We move pallets between production and the warehouse in our own plants, and too much of that work is people walking behind a pallet truck. I want a driverless pallet truck that finds the pallet, picks it up, carries it and sets it down by itself. It needs no rider and no stacking. We'd build about 300 a year, run them ourselves and pay for every repair, so our own fitters must be able to change what wears. Middle price: it has to pay back against a wage, but a cheap truck that stands still is no use.

Pallets are 1,000 mm wide and 1,200 deep, up to 1,500 kg with the load centre at 600, and stand up to 1.6 m high when carried. Underneath they have two openings 100 mm high, from 75 to 400 mm either side of the centre line, with no boards across. They stand back to back, so nothing may stick out at the far side. Carry them at least 80 mm off the floor, and get them up within 5 seconds. The truck mustn't be wider than the pallet, must pass 2.2 m doors and turn within a 1.6 m radius. Our goods lift takes 2,000 kg, truck and pallet together.

It works indoors on concrete with dips of about 5 mm, at 1.1 m/s or more when loaded; slower is fine forks first. Six hours between charges. The docks exist: 48 V, 50 A, two level contact strips at 117 and 151 mm above the floor. There will be people around, so it has to satisfy ISO 3691-4. Plan for a million lifts.

# The design

**What the loads are**

The pallet weighs 14.7 kN. At the start of the lift the load rollers are 1,165 mm from the drive wheel, and 78% of the pallet stands on them: 5.7 kN a fork, or 6.1 kN with the fork frame's own weight. The drive end gets the other 3.3 kN. A person will also pull on whatever stands up; I take 300 N.

**1. One wheel drives and steers**

Two driven wheels steering by their speed difference would need no slewing ring. But the load rollers can't swivel, and such a truck would drag them sideways: 12.2 kN × 0.5 = 6.1 kN. The drive end has about 6.3 kN on the floor and grips with half of that. So one wheel, 230 × 70, turns ±90° under the body, and the truck can pivot about its rollers.

Two casters steady the body. They are sprung, because rigid ones would lift the drive wheel out of a dip. Each presses with 500 N at 42 N/mm; a 5 mm dip takes 2 × 210 N from the 2 kN on the empty truck's drive wheel.

**2. Forks that fit the openings**

The forks are 1,150 long, 50 short of the pallet's depth. Their tops lie at 85, leaving 15 mm under the deck boards. They span 162 to 340 mm from the centre line, so the truck may arrive 60 mm off centre.

Each fork is a bent channel of 6 mm S355, 170 × 58. At the root, where the moment is carried into the heel, a 12 mm doubler 280 long lies inside each wall. The heel plate is 20 thick.

**3. One cylinder lifts heel and tips together**

The fork frame hangs on a parallelogram of 210 mm arms and links. The lower arms sit on a torsion tube whose levers push a rod under each fork; the rod swings the roller arm down. The heel rises 115 mm and the tips 114. Vertical guide rails would also carry the heel, but the tips would still need levers and rods.

The lift needs about 18 kN with friction. A ball screw would turn 23 million times in a million lifts (2 × 116 mm at 10 mm lead) and need 18 × 23^⅓ ≈ 51 kN of dynamic capacity, plus a brake. A 45 mm cylinder does it at 18,000 / 1,590 = 11.3 MPa, under a relief valve at 15, and a check valve holds the load. A 1.1 cc pump at 3,000 rpm gives 34.6 mm/s, or about 33 with leakage.

**4. The rods set the pins and the tube**

Each rod pushes with 6.1 kN × 140 / 33 ≈ 26 kN. That gives 26,000 / (2 × 20 × 15) = 43 MPa in the lined bronze bushes of the rod end, which run dry. The pins there are ground from quenched and tempered bar.

The thrust also bends the torsion tube, because the cheeks that hold it stand outboard of the levers. It is therefore 66 mm with a 32 mm bore. I estimate 83 MPa at its arm welds and 70 MPa at the fork roots, or 1.8 and 2 million lifts; both are to be tested.

**5. Drive and steering torque**

- Traction needs 1,890 kg × 9.81 × 0.02 × 0.115 m = 43 N m to roll, and about 150 to start at 0.5 m/s². A 6 N m motor through 22.5:1 gives 128 rated and 320 peak.
- On a grippy floor, steering on the spot needs about 5.3 kN × 0.7 × 20 mm = 74 N m. A 1.27 N m servo through 200:1 gives 225 after losses. A dog meets polyurethane buffers 3° past the range.
- The spring brake holds 16 × 22.5 = 360 N m at the wheel.

The gear case is one iron casting that carries wheel shaft, layshaft and motor, and hangs from a 210 mm slewing ring. Its wheel and layshaft seats are cut in one clamping, so the distance between them holds.

**6. Seeing and stopping**

The navigation lidar looks out above 1,858 mm, over the load and under the door. A 40 mm square mast carries it, with the control box halfway up. A second lidar hangs ahead of it to watch the near floor.

Two safety scanners sit in the front corners, turned 45° so that their fields overlap along the nose. A contact edge runs round the bumper. At the dock the scanners must let the dock come close. The model's notes still allow 0.1 m/s there, which would leave only 3.5 of the edge's 20 mm. The safety controller must be set to 0.05 m/s before release: 5 mm to trip the edge, 4.25 in an assumed 85 ms of delay and 0.75 in braking, or 10 of 20 available.

**7. Supply and cables**

A 48 V, 46 Ah lithium iron phosphate battery holds 2,200 Wh. An ideal diode keeps the charge contacts dead away from the dock and needs no coil, so a flat battery still charges.

The motor cable rises through the hollow slewing ring and lies free for 700 mm, so 90° of steering twists it by 130° a metre. Fork leads hang in a loop between two clamps. One hose joins pump and cylinder, behind the left web.

**Making, at 300 a year**

- Frame, forks, arms: plate, mostly 12 mm, cut by laser (the 20 mm heel by plasma), bent where needed and welded. Pivot holes are reamed or held on mandrels, since welding moves them.
- Torsion tube: ends faced and bush seats bored in line after welding.
- Blue cover: 3 mm ABS, vacuum-formed over one male tool, hence 3° of draft and large radii.
- Rear housing: 3 mm sheet, rolled.
- Gear case: sand-cast, 13 mm walls, 1.5° draft, 3 mm fillets.
- Gears: hobbed; those in the case and the steering pinion are case-hardened.
- Pins and shafts: turned or sawn from quenched and tempered 42CrMo4, and most are ground; the layshaft is case-hardened like the gears.
- Bought: motors, reducer, slewing ring, pump, cylinder, casters, rollers, tyre, bearings, bushes, battery, sensors and drivers.

**Assembly and service**

1. Weld and coat chassis, fork frame, torsion tube and mast.
2. Hang the torsion tube in the fork frame; build bogies, rods and roller arms, and fit them under the forks.
3. Fit scanners, casters and cylinder; pin the fork frame to the chassis.
4. Bolt the steering drive on its deck and the finished drive unit under it.
5. Add pump, electrical plates, battery and mast.
6. Slide the housing on over the forks, then close the cover.

The cover opens with two knobs and two screws; the housing draws off after six screws and its plugs. The mast stays on.

**Check against the brief**

| Target | Verdict |
|---|---|
| 1,500 kg at 600 | to be tested; the cylinder needs 11.3 of the relief valve's 15 MPa |
| Pallet openings, far side | met: 15 mm above, 60 beside, tips 50 short; but lifting shifts the pallet, see below |
| 80 mm off the floor | met: 99 at the tips |
| Up in 5 s | met: 3.5 s |
| No wider than 1,000 | met: 826 |
| 2.2 m doors | met: 1,947 |
| 1.6 m radius | met: 1.4 |
| 2,000 kg in the lift | met on an estimated 390 kg: 1,890 |
| 1.1 m/s | met: 1.28 |
| 5 mm dips | met: casters move 6 down, 10 up |
| Six hours | 2,200 Wh / 330 W = 6.7 h; to be tested |
| Dock | met: strips at 117 and 151 |
| A million lifts | to be tested |
| ISO 3691-4 | missed for forks first, see below; the rest to be tested, with the stopping distances and the delay at the dock |
| Finds the pallet itself | to be tested; a depth camera looks out over the forks, and heel and tips have sensors |
| Repair by own fitters | met for load rollers (pinned axles) and casters (four screws each; the right one's lie under the battery, which comes out first, and one of the left one's is 38 mm below the oil tank); changing the pressed-in bushes is to be tried; drive tyre, see below |
| Middle price | not costed; price and payback against a wage must be worked out before release |

Weak spots I accept, unless a change is named:

- No safety scanner looks along the forks, so forks first is limited to 0.3 m/s. Even that can crush someone, so a safety-rated sensor must cover the path beyond the tips, loaded and empty; where it sees past the pallet has to be worked out, and until then forks-first routes must be fenced off. The sensor has to let the truck up to a pallet, so people must be shut out of the pallet places while it works there.
- The arm of the front lidar hides some 60° ahead from the navigation lidar.
- Docking at 0.05 m/s takes a little more time, and its sum rests on an assumed delay, which has to be measured. The 10 mm left would cover 200 ms more.
- The arms' swing carries the forks up to 25 mm away from the body. With another pallet close behind, the computer must roll the truck forward by as much while it lifts. The model's lift doesn't do so yet; how well the two keep step is to be tested.
- A new drive tyre means lowering the 51 kg drive unit out of the truck. The unit is 420 mm tall, so each workshop gets, before its first truck, a hoist to set the truck on stands, under both chassis and forks, that are high enough to let it out below on a lift table. All this must be in place before the fitters undo its screws; without the unit's weight the truck can tip toward its forks.

**People behind the forks and at the dock**

The model that follows doesn't have the sensor for forks first, nor the 0.05 m/s limit for docking. Both, and the delay still to be measured at the dock, hold up the truck's release.

design.py (build123d, millimetres) builds the pieces and their assembly, and ends with product, the parts list, where each made piece names the folder of its shop programs. Its other words: bodies: what moves as one, the first standing still; joins: how the copies of a body hold; joints: a tree, each at 0 in the pose drawn; stops: copies that meet at the end of a range; loops: pins that close a linkage; couples: gears, screws, belts and cables; rolls: how it runs on the floor; springs: their two ends; cables: drawn only; order: each copy with the way it comes from, and how far; show: about six seconds of the product at work; along: threaded on before the wire is fixed; carries: the load of its use; yearly: how many are made in a year; spec: the ratings, loads, sizes and flows of such a product; drives: what moves each axis; tools: tool points with their payload; unit: two parts of one bought reducer or screw; tolerances: datums, sizes and fits that matter, by piece. Part 1 of 5:

FILE: design.py
"""Autonomous pallet truck for 1,500 kg. X points to the fork tips; the origin is on the floor under the middle of the heel plate."""

import functools
import math

from build123d import *


def polar(radius, degrees, centre=(0, 0)):
    return centre[0] + radius * math.cos(math.radians(degrees)), centre[1] + radius * math.sin(math.radians(degrees))


def ring_of(count, radius, start=0, centre=(0, 0)):
    return [polar(radius, start + 360 * k / count, centre) for k in range(count)]


def corners(dx, dy, centre=(0, 0)):
    return [(centre[0] + i * dx, centre[1] + j * dy) for i in (-1, 1) for j in (-1, 1)]


def tan(degrees):
    return math.tan(math.radians(degrees))


SIDES = (-1, 1)  # left and right, as it drives body first
PLATE = 12  # frame plates

# Body
HALF, TOP, FRONT, BACK = 385, 738, -462, -12
SEAM, HEM, GAP = -165, 172, 1  # rear and lower edge of the blue cover
KNEE, KNEE_R, LEAN, SHOULDER_R = 400, 700, 14, 70  # the sides lean in above the knee
BROW, CROWN, BROW_R, CROWN_R = 650, -335, 90, 120  # the top rises from the brow to the crown
BOW, DRAFT, COVER_WALL = 24, 3, 3
SUNK_WIDTH, SUNK_Z, SUNK_DEPTH, SUNK_SLOPE = 480, (244, 584), 5, 22
NOTCH_X, NOTCH_HALF, NOTCH_R = -292, 135, 12  # the mast's deck reaches into the cover
MAST_DECK_X, MAST_DECK_HALF = (NOTCH_X + 10, -44), NOTCH_HALF - 3  # the deck stays on with the mast, and the housing draws off over the forks
KNOB_X, COVER_SCREW, COVER_SLEEVE = -280, (-200, 197), 3.2
HOUSING_T, BACK_T, SKIRT_T = 3, 2, 5
PANEL_X = BACK - 25  # the back panel is set in, to leave a finger room behind the moving heel plate
BUMPER_Z, BUMPER_OUT, SLOT_TOP, SLOT_FROM = (22, 62), 28, 98, 165
BASE_TOP = BUMPER_Z[1]
CORNER_X, CORNER_R, NOSE_HALF, SKIRT_X = -442, 72, 110, -461
CORNER_Y = HALF - (SEAM - CORNER_X) * tan(DRAFT)
SKIRT_PATH = [(SEAM, -HALF), (CORNER_X, -CORNER_Y, CORNER_R), (SKIRT_X, -NOSE_HALF, 500), (SKIRT_X, NOSE_HALF, 500), (CORNER_X, CORNER_Y, CORNER_R), (SEAM, HALF)]
RAIL_X, RAIL_CORNER_X = -486, -450  # the bumper bows out: its edge leads the charge contacts by 22, and is squeezed 20 at most
RAIL_CORNER_Y = HALF - (SEAM - RAIL_CORNER_X) * tan(DRAFT)
RAIL_PATH = [(BACK, -HALF), (SEAM, -HALF, 500), (RAIL_CORNER_X, -RAIL_CORNER_Y, CORNER_R), (RAIL_X, -NOSE_HALF, 500),
             (RAIL_X, NOSE_HALF, 500), (RAIL_CORNER_X, RAIL_CORNER_Y, CORNER_R), (SEAM, HALF, 500), (BACK, HALF)]
HOUSING_SCREWS, HOUSING_TOP_SCREWS, MAST_DECK_SCREWS = [(-135, 150), (-55, 150)], [(-100, s * 152) for s in SIDES], corners(45, 115, (-105, 0))
SIDE_STOP = (-80, 655)
SONAR_X, SONAR_Z = -366, 132
CHARGER_Z, CHARGER_SIZE, CHARGER_SCREW_Y, CONTACT_PITCH = 134, (150, 72, 30), 66, 34
TERMINAL_Y, TERMINAL_D, TERMINAL_DEPTH = -46, 18, 14  # its leads leave sideways, outside the circle that the drive unit sweeps

# Chassis
WEB_Y, WEB_FRONT, WEB_REAR = 165, -440, -122  # WEB_Y: the inner faces
WEB_OUT, WEB_MID = WEB_Y + PLATE, WEB_Y + PLATE / 2
WING_Z, WING_REAR = HEM - PLATE, -95
BULKHEAD_X, BULKHEAD_FOOT = -143, 180
ROOF_Z, ROOF_REAR = TOP - HOUSING_T - PLATE, -45
POST_Y = HALF - HOUSING_T - PLATE
UPPER_WAY, LOWER_WAY, WING_WAY, SONAR_WAY = (-310, 630), (-410, 203), (-412, 205), (-364, 342)  # cable holes
UPPER_WAY_D, LOWER_WAY_D, WING_WAY_D = 70, 42, 26
LOOP_CLAMPS, CLAMP_REACH, CLAMP_T = [(-79, 265), (-175, 435)], 16, 15  # they hold the fork leads on fork frame and chassis
STEER_GLAND, STEER_GLAND_D, MOTOR_CABLE_D = (-248, 640), 25, 15  # the fixed end of the motor cable's loop
SPLITTER_D, SPLITTER_Z, SPLITTER_TAILS = 30, (26, 62), [polar(11, angle) for angle in (180, 120)]  # behind the gland, the cores of brake switch and brake leave the cable
TIE_BAR, TIE_BAR_D = (-305, 680), 8  # the leads that cross the bay are tied to it
WEB_EYE, HEEL_EYE, LIFTING_EYE_D = (-205, 690), (170, 585), 26  # four shackles lift the truck
CASTER, CASTER_HOLES, CASTER_R, CASTER_TRAIL = (-265, 280), (35, 30), 40, 28
CASTER_TRAVEL, CASTER_SPRING = (-6, 10), (108, 150)  # each spring presses with 500 N on a level floor, which leaves 2 kN on the empty truck's drive wheel
SCANNER, SCANNER_SIZE, SCANNER_HOLES, SCANNER_WINDOW = (-401, 285), 60, (22, 22), (66, 104)
SCANNER_TURN = 45  # each looks out of its corner with its blind quarter on the body, so that the two fields overlap along the nose
SCANNER_PLATE_T, LEVEL_SPRING, LEVEL_SCREWS = 5, 8, [(-18, 45), (18, 45), (0, -54)]  # three screws over springs tilt each scanner by 2 degrees either way
SCANNER_TOP, SCANNER_PLUG_Z = HEM + LEVEL_SPRING, 130

# Forks
FORK_LENGTH, FORK_WIDTH, FORK_TOP, FORK_BOTTOM, FORK_T, FORK_Y = 1150, 170, 85, 27, 6, 255
FORK_BEND, NOSE_LENGTH, TIP_HALF, TIP_BOTTOM, TIP_SENSOR_Z = 8, 140, 50, 45, 63
HEEL_T = 20  # carries the rods' thrust from the forks to the cheeks
HEEL_BACK, HEEL_FACE = -HEEL_T / 2, HEEL_T / 2
HEEL_FOOT = FORK_BOTTOM - 7  # the root welds return round the walls' lower edges
DOUBLER_LENGTH, DOUBLER_FLAT, DOUBLER_Z = 280, 60, (FORK_BOTTOM + 5, FORK_TOP - FORK_T - FORK_BEND)  # inside each wall: 70 MPa at the root under the rated load
TIP_BOSS, TIP_EYE_D, PALLET_SENSOR_SUNK = (44, 28), 16, 3  # the tip sensors look out from behind the nose's wall
FORK_TIP = HEEL_FACE + FORK_LENGTH
NOSE_X = FORK_TIP - NOSE_LENGTH
NOSE_PATH = [(NOSE_X + 1.6, FORK_WIDTH / 2 - 0.4), (FORK_TIP, TIP_HALF, 22), (FORK_TIP, -TIP_HALF, 22), (NOSE_X + 1.6, 0.4 - FORK_WIDTH / 2)]
WINDOW_X, WINDOW_WIDTH = (750, 980), 104
DUCT_Z, DUCT_SIZE, DUCT_T, DUCT_SLOT_X = 57, (988, 24, 8), 1.5, 970
DUCT_Y, DUCT_WAY_D, DUCT_SLOT = FORK_Y - FORK_WIDTH / 2 - 3.5, 13, (44, 12)  # slot, panel and heel pass a lead with its JST XHP-3 plug
RAMP_SIZE, RAMP_ANGLE = (21, 25, 8), 30  # it leads a pallet's block past the end of the wiring panel

# Lift linkage in side view (x, z)
HEEL_TOP, HEEL_SHOULDER, HEEL_NECK = 620, 370, 210
CHEEK_Y, BEAM, BEAM_WALL, BEAM_Z, LUG_Y = 326, 60, 6, 165, 29
CRANK_AT, ARM_LENGTH, ARM_ANGLE, LINK_RISE = (-48, 105), 210, 28, 330
LEVER_LENGTH, LEVER_ANGLE, LEVER_Y = 56, 37, 25.5
CRANK_D, CRANK_BORE, CRANK_LENGTH, CRANK_SHAFT_LENGTH = 66, 32, 647, 676.6  # the rods' thrust bends the tube between the cheeks at every lift
CRANK_SEAT, CRANK_SEAT_DEPTH = 34, 26  # the seats of its bushes are bored in line after welding, which bows the tube
CRANK_FLAT, CRANK_FLAT_WIDTH, CRANK_FLAT_R = 27, 2 * LEVER_Y - PLATE, 3  # under the tube, between each pair of levers: room for the rod end
CRANK_HUB_R, CRANK_MOUTH = 42, 100  # the hubs of arms and levers are open by this angle toward the heel plate
CHEEK_SEAT = 30.2  # the cheeks are bored singly and welded on a mandrel; the shaft stands still in them, and its play takes up the weld's pull
ARM_AT = polar(ARM_LENGTH, 180 - ARM_ANGLE, CRANK_AT)
LINK_ON_FRAME, LINK_ON_WEB = (CRANK_AT[0], CRANK_AT[1] + LINK_RISE), (ARM_AT[0], ARM_AT[1] + LINK_RISE)
LINK_Y, SPIGOT_D = 156.5, 14
LEVER_AT = polar(LEVER_LENGTH, 270 - LEVER_ANGLE, CRANK_AT)
PIVOT_AT, BOGIE_AT, HORN_LENGTH, HORN_ANGLE = (730, 30), (870, 40), 34, 14
HORN_AT = polar(HORN_LENGTH, 90 + HORN_ANGLE, PIVOT_AT)
ROD_LENGTH = math.dist(LEVER_AT, HORN_AT)
ROD_SLOPE = math.degrees(math.atan2(HORN_AT[1] - LEVER_AT[1], HORN_AT[0] - LEVER_AT[0]))
ROD_END_SIZE, ROD_END_WIDTH, ROD_END_REACH, ROD_END_THREAD = 30, 35, 55, 30
ROD_BAR, STUD_FROM, STUD_TO, STUD_THREAD = (30, 20), 30, 100, 48
EYE_D, EYE_BORE, EYE_LENGTH = 26, 20, 121
CRANK_PIN_D, ROD_PIN_D = 20, 18  # at the rated load each rod pushes with 26 kN: 43 to 45 MPa in its bushes and the roller arm's
ARM_FLAT = 7  # from the arm shaft's axis, on its unloaded side
CAP_D, CAP_T, CAP_THREAD = 28, 5, 9
ROLLER_ARM_Y, BOGIE_Y = 68, 54  # middles of the plates
ROLLER_D, ROLLER_LENGTH, CORE_D, ROLLER_PITCH = 80, 91, 64, 104
CYLINDER_FOOT, CYLINDER_LENGTH, STROKE, PORT_Z, PORT_END = (-102, 215), 260, 116, 45, 60
BARREL_D, PISTON_D, PISTON_ROD_D = 55, 45, 32
CYLINDER_HEAD = (CYLINDER_FOOT[0], CYLINDER_FOOT[1] + CYLINDER_LENGTH)
LIFT_SWING = 32.4
LIFT_SWITCHES = [(-140, 462), (-140, 560)]  # the guide link's edge trips them 6 before each end; the lift then runs on to the cylinder's stop
PALLET_SENSOR_Z = 62  # it faces the pallet's centre block
CLIP_Y, CLIP_Z, LEAD_PITCH = WEB_OUT + 7.6, 45, 3.1
LEAD_CLIPS, CLIP_REACH = [*((y, CLIP_Z, -90) for y in (-115, -40, 50, 125)), *((CLIP_Y, z, 0) for z in (84, 134))], 11  # on the heel's back: y, z and the way to the screw
CLIP_SCREWS = [polar(CLIP_REACH, way, (y, z)) for y, z, way in LEAD_CLIPS]
PLAY = 0.04  # comes off a pin that runs in a bush
GRIP = 0.02  # comes off the seat of a bearing, dowel or key
LEAD_IN = 0.5
EDGE_BREAK, BRUSHED_FROM = 0.3, 25  # blanks too large to tumble are brushed on both faces, round the outline and in holes from this size

# Drive unit; the gear case is drawn about the wheel's axis, with its z along the truck's y
STEER_X, WHEEL_R, WHEEL_WIDTH, RIM_D, BAND_T = -295, 115, 70, 190, 4
FAST_MODULE, MOTOR_TEETH, LAY_TEETH = 1.5, 19, 97
SLOW_MODULE, PINION_TEETH, WHEEL_TEETH = 2, 17, 75
STEER_MODULE, STEER_PINION_TEETH, STEER_TEETH, REDUCER_RATIO = 2.5, 20, 100, 40
BACKLASH = 0.12
LAY_V = SLOW_MODULE * (PINION_TEETH + WHEEL_TEETH) / 2
MOTOR_V = LAY_V + FAST_MODULE * (MOTOR_TEETH + LAY_TEETH) / 2
CASE_R, CASE_WALL, CASE_TOP, CASE_TOP_HALF, CASE_DRAFT, CASE_FILLET = 93, 13, 253, 75, 1.5, 3
BOSS_END, MOTOR_FACE, CASE_BACK, CASE_FLOOR, CASE_RIM, LID_T, HORN_END = 10, 37, 39, 55, 100, 15, -42
MAIN_BEARING, LAY_BEARING, LID_BEARING, LID_SEAT = 19, 44, 98, 110.3
ANVIL_WAY_D, SEALING_CAP_T = 28, 4  # the anvil backs the layshaft through this bore while the second bearing is pressed on; a cap then shuts it
LAY_GEAR_Z, LAY_PINION_Z, WHEEL_GEAR_Z, MOTOR_PINION_Z, HUB_Z = (58, 73), (73, 97), (75, 96), (57, 74), (-31, 7)
WHEEL_KEY, LAY_KEY, MOTOR_KEY, BRAKE_KEY, STEER_KEY = (8, 7, 28), (6, 6, 14), (6, 6, 25), (5, 5, 14), (6, 6, 18)
WHEEL_KEYS = (0, 180)
KEY_DEPTH = {5: 3, 6: 3.5, 8: 4}  # DIN 6885, in the shaft
LAY_SEAT_D, MOTOR_SHAFT_D, REDUCER_SHAFT_D = 24, 14, 20
# The wheel sits on a taper of 1 in 10, with HUB_D at its middle. An M12 of class 12.9 draws it up with 120 N m, so that friction holds 680 N m; the brake gives 360.
HUB_D, TAPER, TAPER_Z = 33, 10, (HUB_Z[0] + 2, HUB_Z[1] + 2)
WHEEL_WASHER_T, WHEEL_THREAD = 12, 25
# The wheel gear sits on an involute spline, centred by its flanks, which bear 30 MPa at 360 N m.
SPLINE_MODULE, SPLINE_TEETH, SPLINE_ANGLE, SPLINE_PLAY = 0.8, 36, 25, 0.1  # the play takes up what the gear moves in hardening
SPLINE_D, SPLINE_BORE, SPLINE_TIP, SPLINE_ROOT = (SPLINE_MODULE * (SPLINE_TEETH + more) for more in (2.25, -1.75, 2, -2.5))  # in the gear, and on the shaft
RELIEF_Z, RELIEF_D, RELIEF_R = (WHEEL_GEAR_Z[0] - 14, WHEEL_GEAR_Z[0]), 26.6, 2  # the hob runs out in it
SPLINE_Z = (RELIEF_Z[1] - RELIEF_R, LID_BEARING)
SPACER_D, SPACER_Z, GEAR_BOSS_D, GEAR_BOSS_END = 33.5, (52, WHEEL_GEAR_Z[0]), 32.2, LID_BEARING - 0.2  # the gear lies between the spacer and the lid bearing's inner ring
SHANK_D, SHANK_Z, SHANK_COLLAR_D, HOLLOW_SHAFT_D = 18, (21, 55), 22, 32  # the motor pinion is cut on a shank, which is pressed into the motor's hollow shaft
WALL_MID = CASE_R - CASE_WALL / 2
LID_SCREWS = [polar(WALL_MID, a) for a in (210, 270, 330)] + [(s * u, v) for u, v in ((WALL_MID, 45), (WALL_MID, 130), (74, 220)) for s in SIDES] + [(0, CASE_TOP - CASE_WALL / 2)]
LID_DOWELS, DOWEL_SLOT = [(WALL_MID, 0), (-WALL_MID, 0)], 8
CASE_CLAMPS = [LID_SCREWS[k] for k in (1, 5, 6)]  # drilled through, to hold the casting
MOTOR_SCREWS, MOTOR_FLANGE_T, MOTOR_PILOT, PAD_R, EAR_PAD_R = corners(57, 35), 10, 50, 52, 9  # the motor is screwed on from outside
MOTOR_LENGTH, BRAKE_LENGTH, ENCODER_LENGTH = 120, 36, 16
MOTOR_TAIL = MOTOR_FACE - MOTOR_LENGTH
BRAKE_HUB_Z, ENCODER_HUB_Z = (MOTOR_TAIL - 20.5, MOTOR_TAIL - 0.5), (MOTOR_TAIL - BRAKE_LENGTH - ENCODER_LENGTH - 7.5, MOTOR_TAIL - BRAKE_LENGTH - 1)
SET_SCREW_AT = (3.5, ENCODER_HUB_Z[0] + 3.5)  # on a flat of the motor's shaft
PULLER_HOLES, PULLER_HOLE_D = ring_of(2, 34, 90), 18
BRAKE_SCREWS, ENCODER_SCREWS = ring_of(3, 45, 30), ring_of(2, 30)
BRAKE_D, BRAKE_SWITCH_ANGLE, BRAKE_SWITCH_R = 104, 125, 63  # the switch feels the armature plate, whether coil or lever lifts it
TURRET_Z, TURRET_T, TURRET_BORE = WHEEL_R + CASE_TOP, 20, 60
TURRET_SCREWS, TURRET_DOWELS = corners(60, 28) + [(-45, 72), (45, 72)], [(-22, 78), (22, 78)]
RING_D, RING_BORE, RING_HEIGHT, RING_STEP = 210, 90, 23, 4
INNER_RING_SCREWS, OUTER_RING_SCREWS = ring_of(8, 60), ring_of(8, 92.5, 22.5)
RING_Z = TURRET_Z + TURRET_T
RING_RECESS, RING_SEAT = 2, RING_D + 0.15
DECK_Z = RING_Z + RING_STEP + RING_HEIGHT - RING_RECESS
DECK_TOP = DECK_Z + PLATE
STEER_MESH = 232
REDUCER_AT = polar(STEER_MODULE * (STEER_TEETH + STEER_PINION_TEETH) / 2, STEER_MESH)
REDUCER_PILOT, REDUCER_SCREWS, REDUCER_LENGTH, SERVO_SCREWS = 60, corners(35, 35), 95, ring_of(4, 35, 45)
REDUCER_FLANGE, REDUCER_FLANGE_T, COLLAR_SCREW = 84, 7, (12, 4.5, 82)
STEER_PINION_Z = (TURRET_Z - 1, RING_Z + 1)
STEER_RANGE, OVERRUN = 90, 3
DOG_R, DOG_LENGTH, DOG_T, DOG_SCREW_R = (107, 127), 40, 20, 115  # a block on the gear: it marks straight ahead and meets the buffers
DOG_SCREWS = [(s * 12, DOG_SCREW_R) for s in SIDES]
BUFFER_R, BUFFER_D, BUFFER_HEIGHT, BUFFER_DROP = 119, 20, 10, 13
DECK_CLAMPS = [(-125, 145), (125, 100), (125, -100), (-10, -135)]  # tooling holes
DECK_HALF, LEDGE_FRONT, LEDGE_WIDTH = WEB_Y - 0.5, -341, 32  # the deck is machined by itself, and screwed up against two ledges
LEDGE_MID, DECK_SCREW_X = WEB_Y - LEDGE_WIDTH / 2, (-328, -255, -182)
DECK_SCREWS = [(x - STEER_X, s * LEDGE_MID) for s in SIDES for x in DECK_SCREW_X]

# Mast
MAST_X, MAST, MAST_WALL, MAST_TOP = -100, 40, 4, 1752
FLANGE, FLANGE_T, MAST_SCREWS, MAST_DOWELS, MAST_WAY = 110, 12, corners(40, 40), [(0, -42), (0, 42)], 32
FLANGE_Z = ROOF_Z + PLATE  # the flange stands on the chassis, in a notch of the mast's deck
MAST_PLUG_WAY, PLUG_FRAME, PLUG_FRAME_Z, PLUG_WINDOW = 56, (146, 46, 8), 693, (56, 672)  # the mast's leads unplug at a frame in the bulkhead
COUPLERS, PLUG_FRAME_SCREWS = [(22 * k, y) for y in (11, -11) for k in range(-2, 3)], [(s * 65, 0) for s in SIDES]
MAST_FOOT, MAST_FACE = FLANGE_Z + FLANGE_T, MAST_X - MAST / 2
TIE_Z = (975, 1532)
BRACKET_T, BOX_T, BOX_HALF, BOX_Z, BOX_DEPTH, BOX_TILT = 6, 1.5, 165, (1147, 1338), 118, 8
BOX_BACK, BOX_MID = MAST_FACE - BRACKET_T, sum(BOX_Z) / 2
BOX_FRONT = [(BOX_BACK - BOX_DEPTH + (z - BOX_Z[0]) * tan(BOX_TILT), z) for z in BOX_Z]
BOX_SCREWS, LIP_SCREWS = corners(50, 45, (0, BOX_MID)), corners(130, 82.5, (0, BOX_MID))
SCREEN_AT, SCREEN, SCREEN_SCREWS, BOX_STOP_AT = (36, 0), (218, 137), (114, 74), (-124, 16)  # on the box's face, x to the truck's left
LONG_ANTENNA, SHORT_ANTENNA, BUZZER, BEACON = (-190, 125), (-190, 18), (-185, -100), (-176, 0)
BOX_TOP_WAY, BOX_BOTTOM_WAY = (-146, 30), (-146, 30)
HEAD_T, LIDAR_X, LIDAR_SCREWS = 8, -92, corners(14, 29)
HEAD_TOP = MAST_TOP + HEAD_T
SENSOR_ARM_T, SENSOR_ARM_WIDTH, SENSOR_ARM_TOP, LAMP_X, LAMP_Z = 5, 64, 1945, -322, 1918
SENSOR_ARM_SCREWS = [(-186, -17), (-186, 17)]
BLOCK_X, BLOCK, BLOCK_HEIGHT, BLOCK_FLOOR, BLOCK_POCKET, BLOCK_SCREWS, DOME_SCREWS = -250, 64, 36, 8, 44, corners(26, 26), corners(14, 14)
BLOCK_Z = SENSOR_ARM_TOP - SENSOR_ARM_T - BLOCK_HEIGHT

# Fittings on the deck and in the back
ISOLATOR, KEY_SWITCH = (-100, -90), (-110, -200)
ROUTER, ROUTER_SCREWS = (-262, 80), [(0, -40), (0, 40)]
DECK_GROMMETS = [(-222, -90), (-200, 10)]
CAMERA_Z, CAMERA_SCREW_Y, CAMERA_PLUG_Y = 690, 45, 20

# Supply and control
BATTERY_X, BATTERY_Y, BATTERY_HEIGHT = (-358, -90), (202, 342), 328
BATTERY_SCREWS, CLAMP_SCREWS = [(BATTERY_X[0] - 11, y) for y in (210, 226)], [(x, HEM + BATTERY_HEIGHT + 45) for x in (-315, -285)]
PACK_AT, PACK_AXIS, PACK_SCREWS, PACK_TIES = (-195, 380), 66, corners(56, 18), corners(36, 36)
PANEL_T, POWER_X, POWER_Z, CONTROL_Z = 5, -349, (235, 590), (450, 665)
POWER_SCREWS = corners(70, 166, (POWER_X, sum(POWER_Z) / 2))
CONTROL_SCREWS = corners(126, 98, (0, sum(CONTROL_Z) / 2))
# Cased units: length, width, height and the sockets on top
TRACTION_DRIVER = (150, 110, 48, [(x, y) for y in (-36, 36) for x in (-50, -30, -10, 10, 30, 50)] + [(50, 0)])
STEERING_DRIVER = (150, 70, 36, [(x, y) for y in (-18, 18) for x in (-45, -15, 15, 45)])
CONTACTOR = (64, 46, 48, [(-10, -15), (-10, 0), (-10, 15), (10, 0)])
CHARGE_DIODE = (64, 46, 30, [(10, 0), (-10, 0)])
PRECHARGE = (110, 28, 30, [(-20, 0), (10, 0), (34, 0)])
FUSE_HOLDER = (110, 28, 30, [(34, 0), (-2, 0), (-18, 0), (-34, 0)])
COMPUTER = (220, 88, 50, [(x, y) for y in (22, -22) for x in (-80, -48, -16, 16, 48, 80)])
SAFETY_CONTROLLER = (124, 84, 45, [(x, y) for columns in ((-20, 0, 20, 40), (-40,)) for y in (30, 10, -10, -30) for x in columns])
BRAKE_RELAY = (96, 28, 30, [(-22, 0), (0, 0), (22, 0)])
CONVERTER = (110, 60, 36, [(-30, -14), (-30, 14), (-8, -14), (10, -14), (28, -14), (10, 14), (28, 14)])
TRACTION_DRIVER_AT, STEERING_DRIVER_AT, PRECHARGE_AT, FUSE_AT = (Pos(POWER_X, z) for z in (511, 415, 287, 254))
CHARGE_DIODE_AT, *CONTACTORS_AT = [Pos(POWER_X + dx, 338) * Rot(0, 0, 90) for dx in (-52, 0, 52)]  # the main contactor, then the pump's
COMPUTER_AT, SAFETY_AT, BOARD_AT, CONVERTER_AT = Pos(0, 606), Pos(72, 512), Pos(-58, 510), Pos(-95, 100) * Rot(0, 0, 90)
BRAKE_RELAY_AT = Pos(-127, -15) * Rot(0, 0, 90)
BOARD, BOARD_T, BOARD_HOLES, BOARD_LIFT = (120, 84), 1.6, corners(55, 37), 10
OUTPUTS = ("warning lamp", "signal lamp", "buzzer", "valve", "pump coil", "precharge")  # each lead has a socket of its own
INPUTS = ("pallet", "right tip", "left tip", "right sonar", "left sonar", "steering home", "lift down", "lift up")
BOARD_PLUGS = {"supply": (-42, 35), "bus": (-24, 35), **{name: (10 * k - 8, 35) for k, name in enumerate(OUTPUTS)}, **{name: (12 * k - 42, -35) for k, name in enumerate(INPUTS)}}

COARSE = {3: 0.5, 4: 0.7, 5: 0.8, 6: 1, 8: 1.25, 10: 1.5, 12: 1.75}
CLEAR = {3: 3.4, 4: 4.5, 5: 5.5, 6: 6.6, 8: 9, 10: 11, 12: 13.5}


# Drawing aids

def outline(points):
    """A face through corners (x, y) or (x, y, radius)."""
    spots, turns = [Vector(p[0], p[1]) for p in points], []
    for k, here in enumerate(spots):
        radius = points[k][2] if len(points[k]) > 2 else 0
        back, on = (spots[k - 1] - here).normalized(), (spots[(k + 1) % len(spots)] - here).normalized()
        half = math.radians(back.get_angle(on)) / 2
        reach = radius / math.tan(half)
        turns.append((here + back * reach, here + (back + on).normalized() * (radius / math.sin(half) - radius) if radius else None, here + on * reach))
    edges = []
    for (start, middle, end), following in zip(turns, turns[1:] + turns[:1]):
        if middle is not None:
            edges.append(Edge.make_three_point_arc(start, middle, end))
        if (following[0] - end).length > 1e-6:
            edges.append(Edge.make_line(end, following[0]))
    face = Face(Wire(edges))
    return face if face.normal_at().Z > 0 else -face


def inset(points, by, closed=False):
    """The same path, moved to its right."""
    spots, moved = [Vector(p[0], p[1]) for p in points], []
    for k, here in enumerate(spots):
        before = (here - spots[k - 1]).normalized() if k or closed else None
        after = (spots[(k + 1) % len(spots)] - here).normalized() if k + 1 < len(spots) or closed else before
        before = after if before is None else before
        shift = Vector(before.Y + after.Y, -before.X - after.X) * (by / (1 + before.dot(after)))
        radius = points[k][2] + math.copysign(1, before.cross(after).Z) * by if len(points[k]) > 2 else 0
        moved.append((here.X + shift.X, here.Y + shift.Y, *([radius] if radius else [])))
    return moved


def strip(points, thickness):
    """The section of a bent sheet that lies to the right of a path."""
    return outline(points + inset(points, thickness)[::-1])


def lobes(*circles):
    """A face that wraps circles (x, y, radius), given anticlockwise."""
    ways = [math.degrees(math.atan2(b[1] - a[1], b[0] - a[0]) - math.acos((a[2] - b[2]) / math.dist(a[:2], b[:2]))) for a, b in zip(circles, circles[1:] + circles[:1])]
    edges = []
    for k, (here, following) in enumerate(zip(circles, circles[1:] + circles[:1])):
        start, sweep = ways[k - 1], (ways[k] - ways[k - 1]) % 360
        edges.append(Edge.make_three_point_arc(*(polar(here[2], start + sweep * f, here) for f in (0, 0.5, 1))))
        edges.append(Edge.make_line(polar(here[2], ways[k], here), polar(following[2], ways[k], following)))
    return Face(Wire(edges))


def holes(points, diameter):
    with Locations(*points):
        Circle(diameter / 2, mode=Mode.SUBTRACT)


def on(point, axis=(0, 0, 1)):
    return Plane(origin=point, z_dir=axis).location


def spun(profile):
    """A solid of revolution about z from corners (radius, z) or (radius, z, fillet)."""
    return Solid.revolve(Plane.XZ * outline(profile), 360, Axis.Z)


def bore(places, diameter, depth, start=0.0):
    """Cuts holes down the -z of each place."""
    add([place * Pos(0, 0, -depth) * Solid.make_cylinder(diameter / 2, depth + start) for place in places], mode=Mode.SUBTRACT)


def blind(places, diameter, depth, pitch=0.0):
    """Cuts holes that end in the drill's point; with a pitch, a thread of that depth and three pitches of core hole."""
    core, end = (diameter - pitch) / 2, depth + 3 * pitch
    wall = [(diameter / 2, -depth), (core, -depth), (core, -end)] if pitch else [(core, -end)]
    add([place * spun([(0, 0), (diameter / 2, 0), *wall, (0, -end - core / tan(59))]) for place in places], mode=Mode.SUBTRACT)


def countersink(places, size):
    """Seats for ISO 10642 heads."""
    add([place * spun([(0, 0), (1.12 * size, 0), (0, -1.12 * size)]) for place in places], mode=Mode.SUBTRACT)


def lead_in(piece, *diameters, at=None):
    """Chamfers the mouths of the bores of these sizes: both, or those at one height."""
    rims = [e for e in piece.edges().filter_by(GeomType.CIRCLE) if e.is_closed and any(abs(2 * e.radius - d) < 0.005 for d in diameters)]
    chamfer([e for e in rims if at is None or abs(e.arc_center.Z - at) < 0.01], LEAD_IN)


def break_edges(piece, thickness, size):
    """Chamfers the cut edges on both faces of a sheet; a size of 0 leaves them as cut."""
    skins = [f for f in piece.faces() if 2 * f.area / sum(e.length for e in f.edges()) > 1.1 * thickness]
    rims = [e for f in skins for e in f.edges() if not e.is_closed or e.length > math.pi * BRUSHED_FROM]
    if size:
        chamfer([e for e in rims if rims.count(e) == 1], size)


def stepped(steps, edge=LEAD_IN):
    """The half section of a shaft from (diameter, from, to), with its ends chamfered."""
    side = [(d / 2, z) for d, *ends in steps for z in ends]
    (r0, z0), (r1, z1) = side[0], side[-1]
    return [(0, z0), (r0 - edge, z0), (r0, z0 + edge), *side[1:-1], (r1, z1 - edge), (r1 - edge, z1), (0, z1)]


def sleeve(bore_d, outside, z0, z1, edge=LEAD_IN):
    """The half section of a ring with all four edges chamfered."""
    r, big = bore_d / 2, outside / 2
    return [(r, z0 + edge), (r + edge, z0), (big - edge, z0), (big, z0 + edge), (big, z1 - edge), (big - edge, z1), (r + edge, z1), (r, z1 - edge)]


def turn(profile):
    with BuildSketch(Plane.XZ) as section:
        add(outline(profile))
    revolve(section.sketch, Axis.Z)


def involutes(module, count, angle, play, tip, root):
    """Involute teeth between two radii, with a tooth on +x."""
    pitch, pressure = module * count / 2, math.radians(angle)
    base = pitch * math.cos(pressure)
    involute = lambda a: math.tan(a) - a
    half = lambda r: math.degrees(math.pi / 2 / count - play / 2 / pitch + involute(pressure) - involute(math.acos(min(base / r, 1))))
    foot, edges = max(base, root), []
    flank = [foot, foot + 0.4 * (tip - foot), tip]
    for k in range(count):
        a, b = 360 * k / count, 360 * (k + 1) / count
        edges += [Edge.make_three_point_arc(*(polar(r, a + s * half(r)) for r in flank)) for s in SIDES]
        edges.append(Edge.make_three_point_arc(*(polar(tip, a + s * half(tip)) for s in (-1, 0, 1))))
        edges.append(Edge.make_line(polar(root, a + half(foot)), polar(root, b - half(foot))))
        if foot > root:
            edges += [Edge.make_line(polar(root, a + s * half(foot)), polar(foot, a + s * half(foot))) for s in SIDES]
    face = Face(Wire(edges))
    return face if face.normal_at().Z > 0 else -face


def teeth(module, count):
    return involutes(module, count, 20, BACKLASH, module * (count / 2 + 1), module * (count / 2 - 1.25))


def spline(outside, inside, play=0.0):
    return involutes(SPLINE_MODULE, SPLINE_TEETH, SPLINE_ANGLE, play, outside / 2, inside / 2)


def cut_teeth(module, count, z0, z1):
    with BuildSketch(Plane.XY.offset(z0)) as gaps:
        Circle(module * (count / 2 + 2))
        add(teeth(module, count), mode=Mode.SUBTRACT)
    extrude(gaps.sketch, z1 - z0, mode=Mode.SUBTRACT)


def meshing(turned, count, toward, other):
    """How far a wheel of 'other' teeth is turned to mesh with one that is turned so far and sees it in that direction."""
    return toward + 180 - (0.5 - (toward - turned) * count / 360) * 360 / other


def keyway_top(diameter, key):
    return diameter / 2 - KEY_DEPTH[key[0]] + key[1] + 0.3


def cut_hub_keyway(diameter, key, z0, z1, angles=(0,)):
    with Locations(*[Pos(0, 0, z0) * Rot(0, 0, angle) for angle in angles]):
        Box(keyway_top(diameter, key), key[0], z1 - z0, align=(Align.MIN, Align.CENTER, Align.MIN), mode=Mode.SUBTRACT)


def key_seat(diameter, key, span):
    """The floor of a shaft's keyway, in the middle of a hub that covers the span."""
    return Plane(origin=(diameter / 2 - KEY_DEPTH[key[0]], 0, sum(span) / 2), x_dir=(0, 0, 1), z_dir=(1, 0, 0))


def cut_shaft_keyway(diameter, key, span, angle=0):
    with BuildSketch(Plane(Rot(0, 0, angle) * key_seat(diameter, key, span).location)) as slot:
        SlotOverall(key[2], key[0] - GRIP)
    extrude(slot.sketch, key[1], mode=Mode.SUBTRACT)


def up(face, thickness, plane=Plane.XY, mode=Mode.ADD):
    """Extrudes a face from a plane."""
    with BuildSketch(plane) as sketch:
        add(face)
    extrude(sketch.sketch, thickness, mode=mode)


def post(diameter, z0, z1, points=((0, 0),), mode=Mode.ADD):
    with Locations(*[(x, y, z0) for x, y in points]):
        Cylinder(diameter / 2, z1 - z0, align=(Align.CENTER, Align.CENTER, Align.MIN), mode=mode)


def moved(place, points):
    return [tuple((place * Pos(*p)).position)[:2] for p in points]


def spread(place, points, z=0.0, flip=False):
    return [place * Pos(x, y, z) * Rot(180 * flip, 0, 0) for x, y in points]


def ear_holes(unit):
    length, width = unit[:2]
    return corners(length / 2 - 6, width / 2 - 8) if width > 65 else [(6 - length / 2, 0), (length / 2 - 6, 0)]


def upright(y, thickness=PLATE):
    """Stands a plate drawn in (x, z) with its middle at y."""
    return Pos(0, y + thickness / 2, 0) * Rot(90, 0, 0)


def across(point, y=0.0, way=1):
    """Lays a piece's z along the truck's y, at a point of the side view."""
    return Pos(point[0], y, point[1]) * Rot(-90 * way, 0, 0)


def side_y(x):
    """The outside of cover and skirt below the knee."""
    return HALF - (SEAM - x) * tan(DRAFT)


def on_flank(x, z, side):
    return Plane(origin=(x, side * side_y(x), z), x_dir=(-side, -tan(DRAFT), 0), z_dir=(-tan(DRAFT), side, 0)).location


def on_nose(y, z, nose=SKIRT_X, corner=(CORNER_X, CORNER_Y)):
    """A place on the swept-back front of the skirt, or of the rail."""
    slope = (corner[0] - nose) / (corner[1] - NOSE_HALF)
    return on((nose + (abs(y) - NOSE_HALF) * slope, y, z), (-1, math.copysign(slope, y), 0))


def roof_z(x):
    """The outside of the cover's top above the webs."""
    return TOP - (SEAM - x + BOW * (WEB_MID / HALF) ** 2) * tan(DRAFT)


def across_x(x):
    """Stands a plate drawn in (y, z) with its back at x."""
    return Plane.YZ.offset(x).location


SHOULDER_Y = HALF - (TOP - KNEE) * tan(LEAN)
HOOP_PATH = [(-HALF, BASE_TOP), (-HALF, KNEE, KNEE_R), (-SHOULDER_Y, TOP, SHOULDER_R), (SHOULDER_Y, TOP, SHOULDER_R), (HALF, KNEE, KNEE_R), (HALF, BASE_TOP)]
KNOBS = [on((KNOB_X, s * WEB_MID, roof_z(KNOB_X)), (-tan(DRAFT), 0, 1)) for s in SIDES]
COVER_SCREWS = [on_flank(*COVER_SCREW, s) for s in SIDES]
SONARS = [on_flank(SONAR_X, SONAR_Z, s) for s in SIDES]
EDGE_LEAD = on_nose(-WING_WAY[1], 38, RAIL_X, (RAIL_CORNER_X, RAIL_CORNER_Y))  # the contact edge's lead passes the rail
CONTACTS = [(0, s * CONTACT_PITCH / 2) for s in SIDES]
SIDE_STOPS = [on((SIDE_STOP[0], s * (HALF - (SIDE_STOP[1] - KNEE) * tan(LEAN)), SIDE_STOP[1]), (0, s, tan(LEAN))) for s in SIDES]
BOX_FACE = Plane(origin=((BOX_FRONT[0][0] + BOX_FRONT[1][0]) / 2, 0, BOX_MID), x_dir=(0, -1, 0), z_dir=(-1, 0, tan(BOX_TILT))).location
GEARBOX = Plane(origin=(STEER_X, 0, WHEEL_R), x_dir=(-1, 0, 0), z_dir=(0, 1, 0)).location
POWER_FACE = Pos(0, -WEB_OUT - PANEL_T, 0) * Rot(90, 0, 0)
CONTROL_FACE = Plane(origin=(BULKHEAD_X - PANEL_T, 0, 0), x_dir=(0, -1, 0), z_dir=(-1, 0, 0)).location
DECK_FACE = Pos(STEER_X, 0, DECK_TOP)
POWER_UNITS = [(TRACTION_DRIVER, TRACTION_DRIVER_AT), (STEERING_DRIVER, STEERING_DRIVER_AT), (FUSE_HOLDER, FUSE_AT), (PRECHARGE, PRECHARGE_AT), (CHARGE_DIODE, CHARGE_DIODE_AT),
               *((CONTACTOR, at) for at in CONTACTORS_AT)]
CONTROL_UNITS = [(COMPUTER, COMPUTER_AT), (SAFETY_CONTROLLER, SAFETY_AT)]
POWER_HOLES = [p for unit, at in POWER_UNITS for p in moved(at, ear_holes(unit))]
CONTROL_HOLES = [p for unit, at in CONTROL_UNITS for p in moved(at, ear_holes(unit))]
CONVERTER_HOLES, BRAKE_RELAY_HOLES = moved(CONVERTER_AT, ear_holes(CONVERTER)), moved(BRAKE_RELAY_AT, ear_holes(BRAKE_RELAY))
SCANNER_SCREWS = moved(Rot(0, 0, SCANNER_TURN), corners(*SCANNER_HOLES))


# Skin

def hood(depth):
    """The cover's bowed front and top, so far under its outside."""
    crown = (CROWN, TOP - (SEAM - CROWN) * tan(DRAFT), CROWN_R)
    profile = outline(inset([(0, 0), (FRONT, 0), (FRONT, BROW, BROW_R), crown, (0, TOP - SEAM * tan(DRAFT))], depth, closed=True))
    return Solid.make_loft([(Plane.XZ.offset(y) * Pos(BOW * (y / HALF) ** 2, 0) * profile).outer_wire() for y in (-420, 0, 420)])


def flanks(depth, x):
    """The section between the cover's sides at x."""
    peak = HALF - (900 - KNEE) * tan(LEAN)
    path = [(-HALF, 100), (-HALF, KNEE, KNEE_R), (-peak, 900), (peak, 900), (HALF, KNEE, KNEE_R), (HALF, 100)]
    return (Plane.YZ.offset(x) * outline(inset(path, depth + (SEAM - x) * tan(DRAFT), closed=True))).outer_wire()


@functools.cache
def skin(depth, rear, foot):
    """The drive end as one solid, so far under the cover's outside."""
    with BuildPart() as body:
        add(hood(depth))
        add(Solid.make_loft([flanks(depth, x) for x in (rear, FRONT - 18)]), mode=Mode.INTERSECT)
        sides = [e for f in body.faces() if abs(f.normal_at().Y) > 0.8 for e in f.edges()]
        fillet([e for e in sides if sides.count(e) == 1 and e.center().X < rear - 1 and e.center().Z > 120], SHOULDER_R - depth)
        split(bisect_by=Plane.XY.offset(foot), keep=Keep.TOP)
        with BuildPart(mode=Mode.SUBTRACT):  # the sunk panel in the front
            for x in (-4, 20):
                with BuildSketch(Plane.YZ.offset(FRONT + x + depth / math.cos(math.radians(SUNK_SLOPE)))), Locations((0, sum(SUNK_Z) / 2)):
                    shrink = x / tan(SUNK_SLOPE)
                    RectangleRounded(SUNK_WIDTH - 2 * shrink, SUNK_Z[1] - SUNK_Z[0] - 2 * shrink, 60 - shrink)
            loft()
            add(hood(depth + SUNK_DEPTH), mode=Mode.SUBTRACT)
    return body.part


def notch_outline():
    return outline([(0, -NOTCH_HALF), (NOTCH_X, -NOTCH_HALF, NOTCH_R), (NOTCH_X, NOTCH_HALF, NOTCH_R), (0, NOTCH_HALF)])


def cover_room():
    return skin(COVER_WALL, SEAM + 20, HEM - 20)


def make_cover():
    with BuildPart() as cover:
        add(skin(0, SEAM, HEM + GAP))
        add(cover_room(), mode=Mode.SUBTRACT)
        up(notch_outline(), 40, Plane.XY.offset(TOP - 30), Mode.SUBTRACT)
        bore(KNOBS + COVER_SCREWS, 8, 6, 2)
    return cover.part


def make_housing(broken=EDGE_BREAK):
    rear, half = MAST_DECK_X[1] + GAP, MAST_DECK_HALF + GAP
    with BuildPart() as housing:
        up(strip(HOOP_PATH, HOUSING_T), BACK - SEAM - GAP, Plane.YZ.offset(SEAM + GAP))
        up(outline([(SEAM, -half), (rear, -half, 6), (rear, half, 6), (SEAM, half)]), -HOUSING_T, Plane.XY.offset(TOP), Mode.SUBTRACT)
        for points, diameter in (([KEY_SWITCH], 22.5), (HOUSING_TOP_SCREWS, 8)):
            post(diameter, TOP - HOUSING_T, TOP, points, Mode.SUBTRACT)
        bore([across(p, s * HALF, s) for p in HOUSING_SCREWS for s in SIDES], 8, HOUSING_T)
        bore(SIDE_STOPS, 22.5, HOUSING_T + 1, 1)
        break_edges(housing, HOUSING_T, broken)
    return housing.part


def make_mast_deck():
    (lip_x, rear), half, notch = MAST_DECK_X, MAST_DECK_HALF, FLANGE / 2 + 2
    side = [(lip_x, half), (rear, half, 5), (rear, notch, 2), (MAST_X - notch, notch, 12)]
    with BuildPart() as deck:
        up(strip([(lip_x, TOP - 22), (lip_x, TOP, 2 * HOUSING_T), (rear, TOP)], HOUSING_T), 2 * half, Plane.XZ.offset(-half))
        up(outline(side + [(p[0], -p[1], *p[2:]) for p in side[::-1]]), TOP, mode=Mode.INTERSECT)
        for points, diameter in (([ISOLATOR], 22.5), (DECK_GROMMETS, 16), (moved(Pos(*ROUTER), ROUTER_SCREWS), CLEAR[4]), (MAST_DECK_SCREWS, CLEAR[6])):
            post(diameter, TOP - HOUSING_T, TOP, points, Mode.SUBTRACT)
    return deck.part


def make_back_panel(broken=EDGE_BREAK):
    low, high = CHEEK_Y + 34, HEEL_NECK + 3  # it passes over the lowered heel plate
    opening = [(low, BASE_TOP), (low, HEEL_SHOULDER + 5, 10), (high, HEEL_SHOULDER + 5, 10), (high, HEEL_TOP + 20, 10)]
    with BuildPart() as panel:
        with BuildSketch():
            add(outline(inset(HOOP_PATH, HOUSING_T + 0.2) + opening + [(-p[0], *p[1:]) for p in opening[::-1]]))
            holes([(CAMERA_PLUG_Y, CAMERA_Z)], 16)
            holes([(s * CAMERA_SCREW_Y, CAMERA_Z) for s in SIDES], CLEAR[4])
        extrude(amount=BACK_T)
        break_edges(panel, BACK_T, broken)
    return panel.part


def make_skirt(broken=EDGE_BREAK):
    with BuildPart() as skirt:
        up(strip(SKIRT_PATH, SKIRT_T), HEM - BASE_TOP, Plane.XY.offset(BASE_TOP))
        for s in SIDES:  # the slots that the scanners look through
            start = on_nose(s * SLOT_FROM, 0)
            ends = [tuple((start * Pos(0, 0, depth)).position)[:2] for depth in (20, -2 * HALF)]
            up(outline([*ends, (ends[1][0], s * 2 * HALF), (ends[0][0], s * 2 * HALF)]), SLOT_TOP, mode=Mode.SUBTRACT)
        bore([on((SKIRT_X, s * CHARGER_SCREW_Y, CHARGER_Z), (-1, 0, 0)) for s in SIDES], 5, SKIRT_T)
        bore([on((SKIRT_X, TERMINAL_Y, CHARGER_Z + z), (-1, 0, 0)) for _, z in CONTACTS], TERMINAL_D + 2, SKIRT_T)
        bore(SONARS, 18, SKIRT_T + 1, 1)
        break_edges(skirt, SKIRT_T, broken)
    return skirt.part


def make_bumper_rail(broken=EDGE_BREAK):
    with BuildPart() as rail:
        up(strip(RAIL_PATH, SKIRT_T), BUMPER_Z[1] - BUMPER_Z[0], Plane.XY.offset(BUMPER_Z[0]))
        bore([EDGE_LEAD], 10, SKIRT_T + 1, 1)
        break_edges(rail, SKIRT_T, broken)
    return rail.part


# Chassis

def make_base_plate(broken=EDGE_BREAK):
    bay = [(BACK, CHEEK_Y + 20), (-105, CHEEK_Y + 20, 15), (-105, -CHEEK_Y - 20, 15), (BACK, -CHEEK_Y - 20)]
    with BuildPart() as plate:
        with BuildSketch():
            add(outline(inset(RAIL_PATH, SKIRT_T + 0.2) + bay))
            holes([(STEER_X, 0)], 301)
            holes([(CASTER[0], s * CASTER[1]) for s in SIDES], 150)
            holes([(WING_WAY[0], -WING_WAY[1])], 16)
        extrude(amount=PLATE)
        break_edges(plate, PLATE, broken)
    return plate.part


def make_web():
    pad = [(x, roof_z(x) - COVER_WALL) for x in (KNOB_X - 15, KNOB_X + 15)]
    with BuildPart() as web:
        with BuildSketch():
            add(outline([(WEB_REAR, BASE_TOP), (WEB_FRONT - 10, BASE_TOP), (WEB_FRONT - 10, HEM), (WEB_FRONT, HEM + 10), (WEB_FRONT, 615, 40), (-400, 670, 40),
                         *pad, (KNOB_X + 25, ROOF_Z), (ROOF_REAR, ROOF_Z), (ROOF_REAR, 690, 10), (WEB_REAR, 665, 20)]))
            holes([ARM_AT, LINK_ON_WEB], SPIGOT_D)
            holes([UPPER_WAY], UPPER_WAY_D)
            holes([LOWER_WAY], LOWER_WAY_D)
            holes([STEER_GLAND], STEER_GLAND_D)
            holes([WEB_EYE], LIFTING_EYE_D)
            holes([(LOOP_CLAMPS[1][0] + CLAMP_REACH, LOOP_CLAMPS[1][1])], 4)
            holes(LIFT_SWITCHES, 12)
            holes(POWER_SCREWS + CLAMP_SCREWS, 6)
            holes(moved(Pos(*PACK_AT), PACK_SCREWS), 8)
        extrude(amount=PLATE)
        blind([on((KNOB_X + COVER_WALL * tan(DRAFT), roof_z(KNOB_X) - COVER_WALL + 0.01, PLATE / 2), (-tan(DRAFT), 1, 0))], 6, 16, COARSE[6])
        lead_in(web, SPIGOT_D)
    return web.part


def make_deck():
    with BuildPart() as deck:
        with BuildSketch():
            add(outline([(WEB_FRONT - STEER_X, -DECK_HALF), (BULKHEAD_X - STEER_X, -DECK_HALF), (BULKHEAD_X - STEER_X, DECK_HALF), (WEB_FRONT - STEER_X, DECK_HALF)]))
            holes([(0, 0)], 154)
            holes([REDUCER_AT], REDUCER_PILOT)
            holes(OUTER_RING_SCREWS, CLEAR[8])
            holes(moved(Pos(*REDUCER_AT), REDUCER_SCREWS), 6)
            holes(DECK_SCREWS, 10)
            holes(DECK_CLAMPS, CLEAR[10])
            holes([(0, DOG_SCREW_R)], 12)
            holes(CONVERTER_HOLES + BRAKE_RELAY_HOLES, 4)
        extrude(amount=PLATE)
        post(RING_SEAT, 0, RING_RECESS, mode=Mode.SUBTRACT)
        lead_in(deck, RING_SEAT, at=0)
    return deck.part


def make_deck_ledge():
    with BuildPart() as ledge:
        with BuildSketch():
            with Locations(((LEDGE_FRONT + BULKHEAD_X) / 2, 0)):
                Rectangle(BULKHEAD_X - LEDGE_FRONT, LEDGE_WIDTH)
            holes([(x, 0) for x in DECK_SCREW_X], CLEAR[10])
        extrude(amount=PLATE)
    return ledge.part


def make_tie_bar():
    with BuildPart() as bar:
        post(TIE_BAR_D, -WEB_Y, WEB_Y)
    return bar.part


def make_bulkhead():
    waist = LINK_Y - 16.5  # the arms and links swing past
    half = [(waist, BULKHEAD_FOOT), (waist, 265, 8), (WEB_Y, 265), (WEB_Y, 440), (waist, 440, 8), (waist, 600, 8), (WEB_Y, 600), (WEB_Y, ROOF_Z), (PLUG_WINDOW[0], ROOF_Z), (*PLUG_WINDOW, 12)]
    with BuildPart() as plate:
        with BuildSketch():
            add(outline(half + [(-p[0], *p[1:]) for p in half[::-1]]))
            holes(CONTROL_SCREWS, 6)
            holes(moved(Pos(0, PLUG_FRAME_Z), PLUG_FRAME_SCREWS), 4)
        extrude(amount=PLATE)
    return plate.part

def wing(side):
    edge = inset(SKIRT_PATH, SKIRT_T + 0.2)[3:]
    nose_x = edge[0][0] + (WEB_OUT - edge[0][1]) * (edge[1][0] - edge[0][0]) / (edge[1][1] - edge[0][1])
    flip = lambda points: [(p[0], side * p[1], *p[2:]) for p in points]
    caster_screws, half = flip(corners(*CASTER_HOLES, CASTER)), SCANNER_SIZE / 2 + 2
    seat = [(-half - 20, half), (-half, half - 20), (-half, -half, 8), (-9, -half), (-9, -half - 14, 4), (9, -half - 14, 4), (9, -half), (half, -half, 8), (half, half, 8), (20 - half, half), (-half, half + 20)]
    window = [(*turned, *p[2:]) for turned, p in zip(moved(Rot(0, 0, SCANNER_TURN), [p[:2] for p in seat]), seat)]  # the scanner lifts out through it, with its plug
    with BuildPart() as plate:
        with BuildSketch():
            add(outline(flip([(nose_x, WEB_OUT), edge[1], (SEAM, edge[2][1]), (SEAM, POST_Y), (WING_REAR, POST_Y), (WING_REAR, WEB_OUT)])))
            with Locations(*flip([SCANNER])):
                add(outline(flip(window)), mode=Mode.SUBTRACT)
            holes(flip(moved(Pos(*SCANNER), LEVEL_SCREWS)), 5)
            holes(flip([WING_WAY]), WING_WAY_D)
            holes(flip([SONAR_WAY]), 12)
            holes(caster_screws, CLEAR[8])
            if side > 0:
                holes(BATTERY_SCREWS, 6)
        extrude(amount=PLATE)
        countersink([Pos(x, y, PLATE) for x, y in caster_screws], 8)
    return plate.part


def make_left_wing():
    return wing(-1)


def make_right_wing():
    return wing(1)


def make_scanner_plate():
    with BuildPart() as plate:
        with BuildSketch():
            add(lobes(*((*p, 8) for p in sorted(LEVEL_SCREWS + [SCANNER_SCREWS[1], SCANNER_SCREWS[2]], key=lambda p: math.atan2(p[1], p[0])))))
            holes(SCANNER_SCREWS + LEVEL_SCREWS, CLEAR[5])
        extrude(amount=SCANNER_PLATE_T)
    return plate.part


def make_top_plate():
    with BuildPart() as plate:
        with BuildSketch():
            add(outline([(SEAM + 2, -WEB_OUT), (ROOF_REAR, -WEB_OUT), (ROOF_REAR, WEB_OUT), (SEAM + 2, WEB_OUT)]))
            holes(moved(Pos(MAST_X, 0), MAST_SCREWS), 10)
            holes(moved(Pos(MAST_X, 0), MAST_DOWELS), 8 - GRIP)
            holes([(MAST_X, 0)], MAST_PLUG_WAY)
            holes([ISOLATOR], 56)
            holes(MAST_DECK_SCREWS + HOUSING_TOP_SCREWS, 6)
        extrude(amount=PLATE)
    return plate.part


def make_cylinder_lug():
    back, (x, z) = BULKHEAD_X + PLATE, CYLINDER_FOOT
    with BuildPart() as lug:
        with BuildSketch():
            add(outline([(back, BULKHEAD_FOOT + 5), (x + 22, z - 22, 18), (x + 22, z + 22, 18), (back + 14, z + 30, 8), (back + 14, 400), (back, 400)]))
            holes([CYLINDER_FOOT], 20)
        extrude(amount=PLATE)
        lead_in(lug, 20)
    return lug.part


def make_side_post():
    with BuildPart() as plate:
        with BuildSketch():
            add(outline([(SEAM + GAP, BASE_TOP), (PANEL_X - 4, BASE_TOP), (PANEL_X - 4, HEM + 10, 10), (SEAM + GAP, HEM + 10, 5)]))
            holes(HOUSING_SCREWS, 6)
        extrude(amount=PLATE)
    return plate.part


def make_cover_lug():
    with BuildPart() as lug:
        with BuildSketch():
            add(outline([(-18, HEM - COVER_SCREW[1]), (18, HEM - COVER_SCREW[1]), (18, 15, 8), (-18, 15, 8)]))
            holes([(0, 0)], 6)
        extrude(amount=PLATE)
    return lug.part


def make_battery_clamp():
    top, middle = HEM + BATTERY_HEIGHT, sum(x for x, z in CLAMP_SCREWS) / 2
    with BuildPart() as clamp:
        up(strip([(WEB_OUT + 100, top), (WEB_OUT, top, 8), (WEB_OUT, top + 60)], 4), 60, Plane.YZ.offset(middle - 30))
        bore([across(p, WEB_OUT + 4) for p in CLAMP_SCREWS], 8, 4)
    return clamp.part


def make_power_plate():
    with BuildPart() as plate:
        with BuildSketch():
            with Locations((POWER_X, sum(POWER_Z) / 2)):
                RectangleRounded(162, POWER_Z[1] - POWER_Z[0], 5)
            holes(POWER_SCREWS, CLEAR[6])
            holes(POWER_HOLES, 4)
        extrude(amount=-PANEL_T)
    return plate.part


def make_control_plate():
    with BuildPart() as plate:
        with BuildSketch():
            with Locations((0, sum(CONTROL_Z) / 2)):
                RectangleRounded(272, CONTROL_Z[1] - CONTROL_Z[0], 5)
            holes(CONTROL_SCREWS, CLEAR[6])
            holes(CONTROL_HOLES, 4)
            holes(moved(BOARD_AT, BOARD_HOLES), 3)
        extrude(amount=-PANEL_T)
    return plate.part


def make_io_board():
    with BuildPart() as board:
        with BuildSketch():
            RectangleRounded(*BOARD, 3)
            holes(BOARD_HOLES, 3.2)
        extrude(amount=BOARD_T)
    return board.part


# Fork frame

def fork(side, broken):
    half, flat = FORK_WIDTH / 2, FORK_WIDTH / 2 - FORK_T - FORK_BEND
    section = [(-half, 0), (-half, FORK_TOP, FORK_BEND + FORK_T), (half, FORK_TOP, FORK_BEND + FORK_T), (half, 0)]
    lobe = [(PIVOT_AT[0] - 70, FORK_BOTTOM, 40), (PIVOT_AT[0], 10, 40), (PIVOT_AT[0] + 70, FORK_BOTTOM, 40)]
    tip = inset(NOSE_PATH, FORK_T + 0.2)[1]
    relief = [(NOSE_X, flat), (NOSE_X, flat - 6, 2.9), (NOSE_X + 6, flat - 6, 2.9), (NOSE_X + 6, half - FORK_T - 2.2), tip]
    with BuildPart() as channel:
        up(strip(section, FORK_T), NOSE_X - HEEL_FACE, Plane.YZ.offset(HEEL_FACE))
        up(outline([(0, FORK_BOTTOM), *lobe, (NOSE_X, FORK_BOTTOM), (NOSE_X, FORK_TOP), (0, FORK_TOP)]), FORK_WIDTH, Plane.XZ.offset(-half), Mode.INTERSECT)
        up(outline([(NOSE_X - 10, flat), *relief, *((p[0], -p[1], *p[2:]) for p in relief[::-1]), (NOSE_X - 10, -flat)]), FORK_T, Plane.XY.offset(FORK_TOP - FORK_T))
        with BuildSketch(Plane.XY.offset(FORK_TOP)), Locations((sum(WINDOW_X) / 2, 0)):
            RectangleRounded(WINDOW_X[1] - WINDOW_X[0], WINDOW_WIDTH, 12)
        extrude(amount=-FORK_T, mode=Mode.SUBTRACT)
        bore([across(PIVOT_AT, side * half, side)], 20, FORK_T)
        with BuildSketch(Plane.XZ.offset(side * (half - FORK_T / 2))):  # the inner wall holds the arm shaft by its flat, and passes the tip sensor's lead
            with Locations(PIVOT_AT):
                Circle(10.1)
            with Locations((PIVOT_AT[0] - ARM_FLAT - 0.2, PIVOT_AT[1])):
                Rectangle(4, 20, align=(Align.MAX, Align.CENTER), mode=Mode.SUBTRACT)
            with Locations((DUCT_SLOT_X, DUCT_Z - 2)):
                SlotOverall(*DUCT_SLOT)
        extrude(amount=FORK_T, both=True, mode=Mode.SUBTRACT)
        break_edges(channel, FORK_T, broken)
    return channel.part


def make_left_fork(broken=EDGE_BREAK):
    return fork(-1, broken)


def make_right_fork(broken=EDGE_BREAK):
    return fork(1, broken)


def make_fork_nose():
    with BuildPart() as nose:
        up(strip(NOSE_PATH, FORK_T), FORK_TOP)
        up(outline([(NOSE_X - 5, 0), (NOSE_X - 5, FORK_BOTTOM - 1), (FORK_TIP - 25, TIP_BOTTOM), (FORK_TIP, TIP_BOTTOM), (FORK_TIP, 0)]), FORK_WIDTH, Plane.XZ.offset(-FORK_WIDTH / 2), Mode.SUBTRACT)
        bore([on((FORK_TIP, 0, TIP_SENSOR_Z), (1, 0, 0))], TIP_EYE_D, FORK_T)
    return nose.part


def make_tip_boss():
    with BuildPart() as plate:
        with BuildSketch():
            RectangleRounded(*TIP_BOSS, 3)
            holes([(0, 0)], 12)
        extrude(amount=PLATE)
    return plate.part


def make_root_doubler():  # its lower edge rises to the fork's neutral axis, where its weld ends
    (low, high), tip = DOUBLER_Z, HEEL_FACE + DOUBLER_LENGTH
    with BuildPart() as doubler:
        with BuildSketch():
            add(outline([(HEEL_FACE, low), (HEEL_FACE + DOUBLER_FLAT, low, 200), (tip, high - PLATE, 5), (tip, high, 5), (HEEL_FACE, high)]))
        extrude(amount=PLATE)
    return doubler.part


def make_wiring_panel():
    length, width, depth = DUCT_SIZE
    with BuildPart() as panel:
        up(strip([(-width / 2, 0), (-width / 2, depth, 2 * DUCT_T), (width / 2, depth, 2 * DUCT_T), (width / 2, 0)], DUCT_T), length, Plane.YZ)
    return panel.part


def make_panel_ramp():
    length, width, depth = RAMP_SIZE
    with BuildPart() as ramp:
        up(outline([(0, 0), (length, 0), (length - depth / tan(RAMP_ANGLE), depth), (0, depth)]), width, Plane.XZ.offset(-width / 2))
    return ramp.part
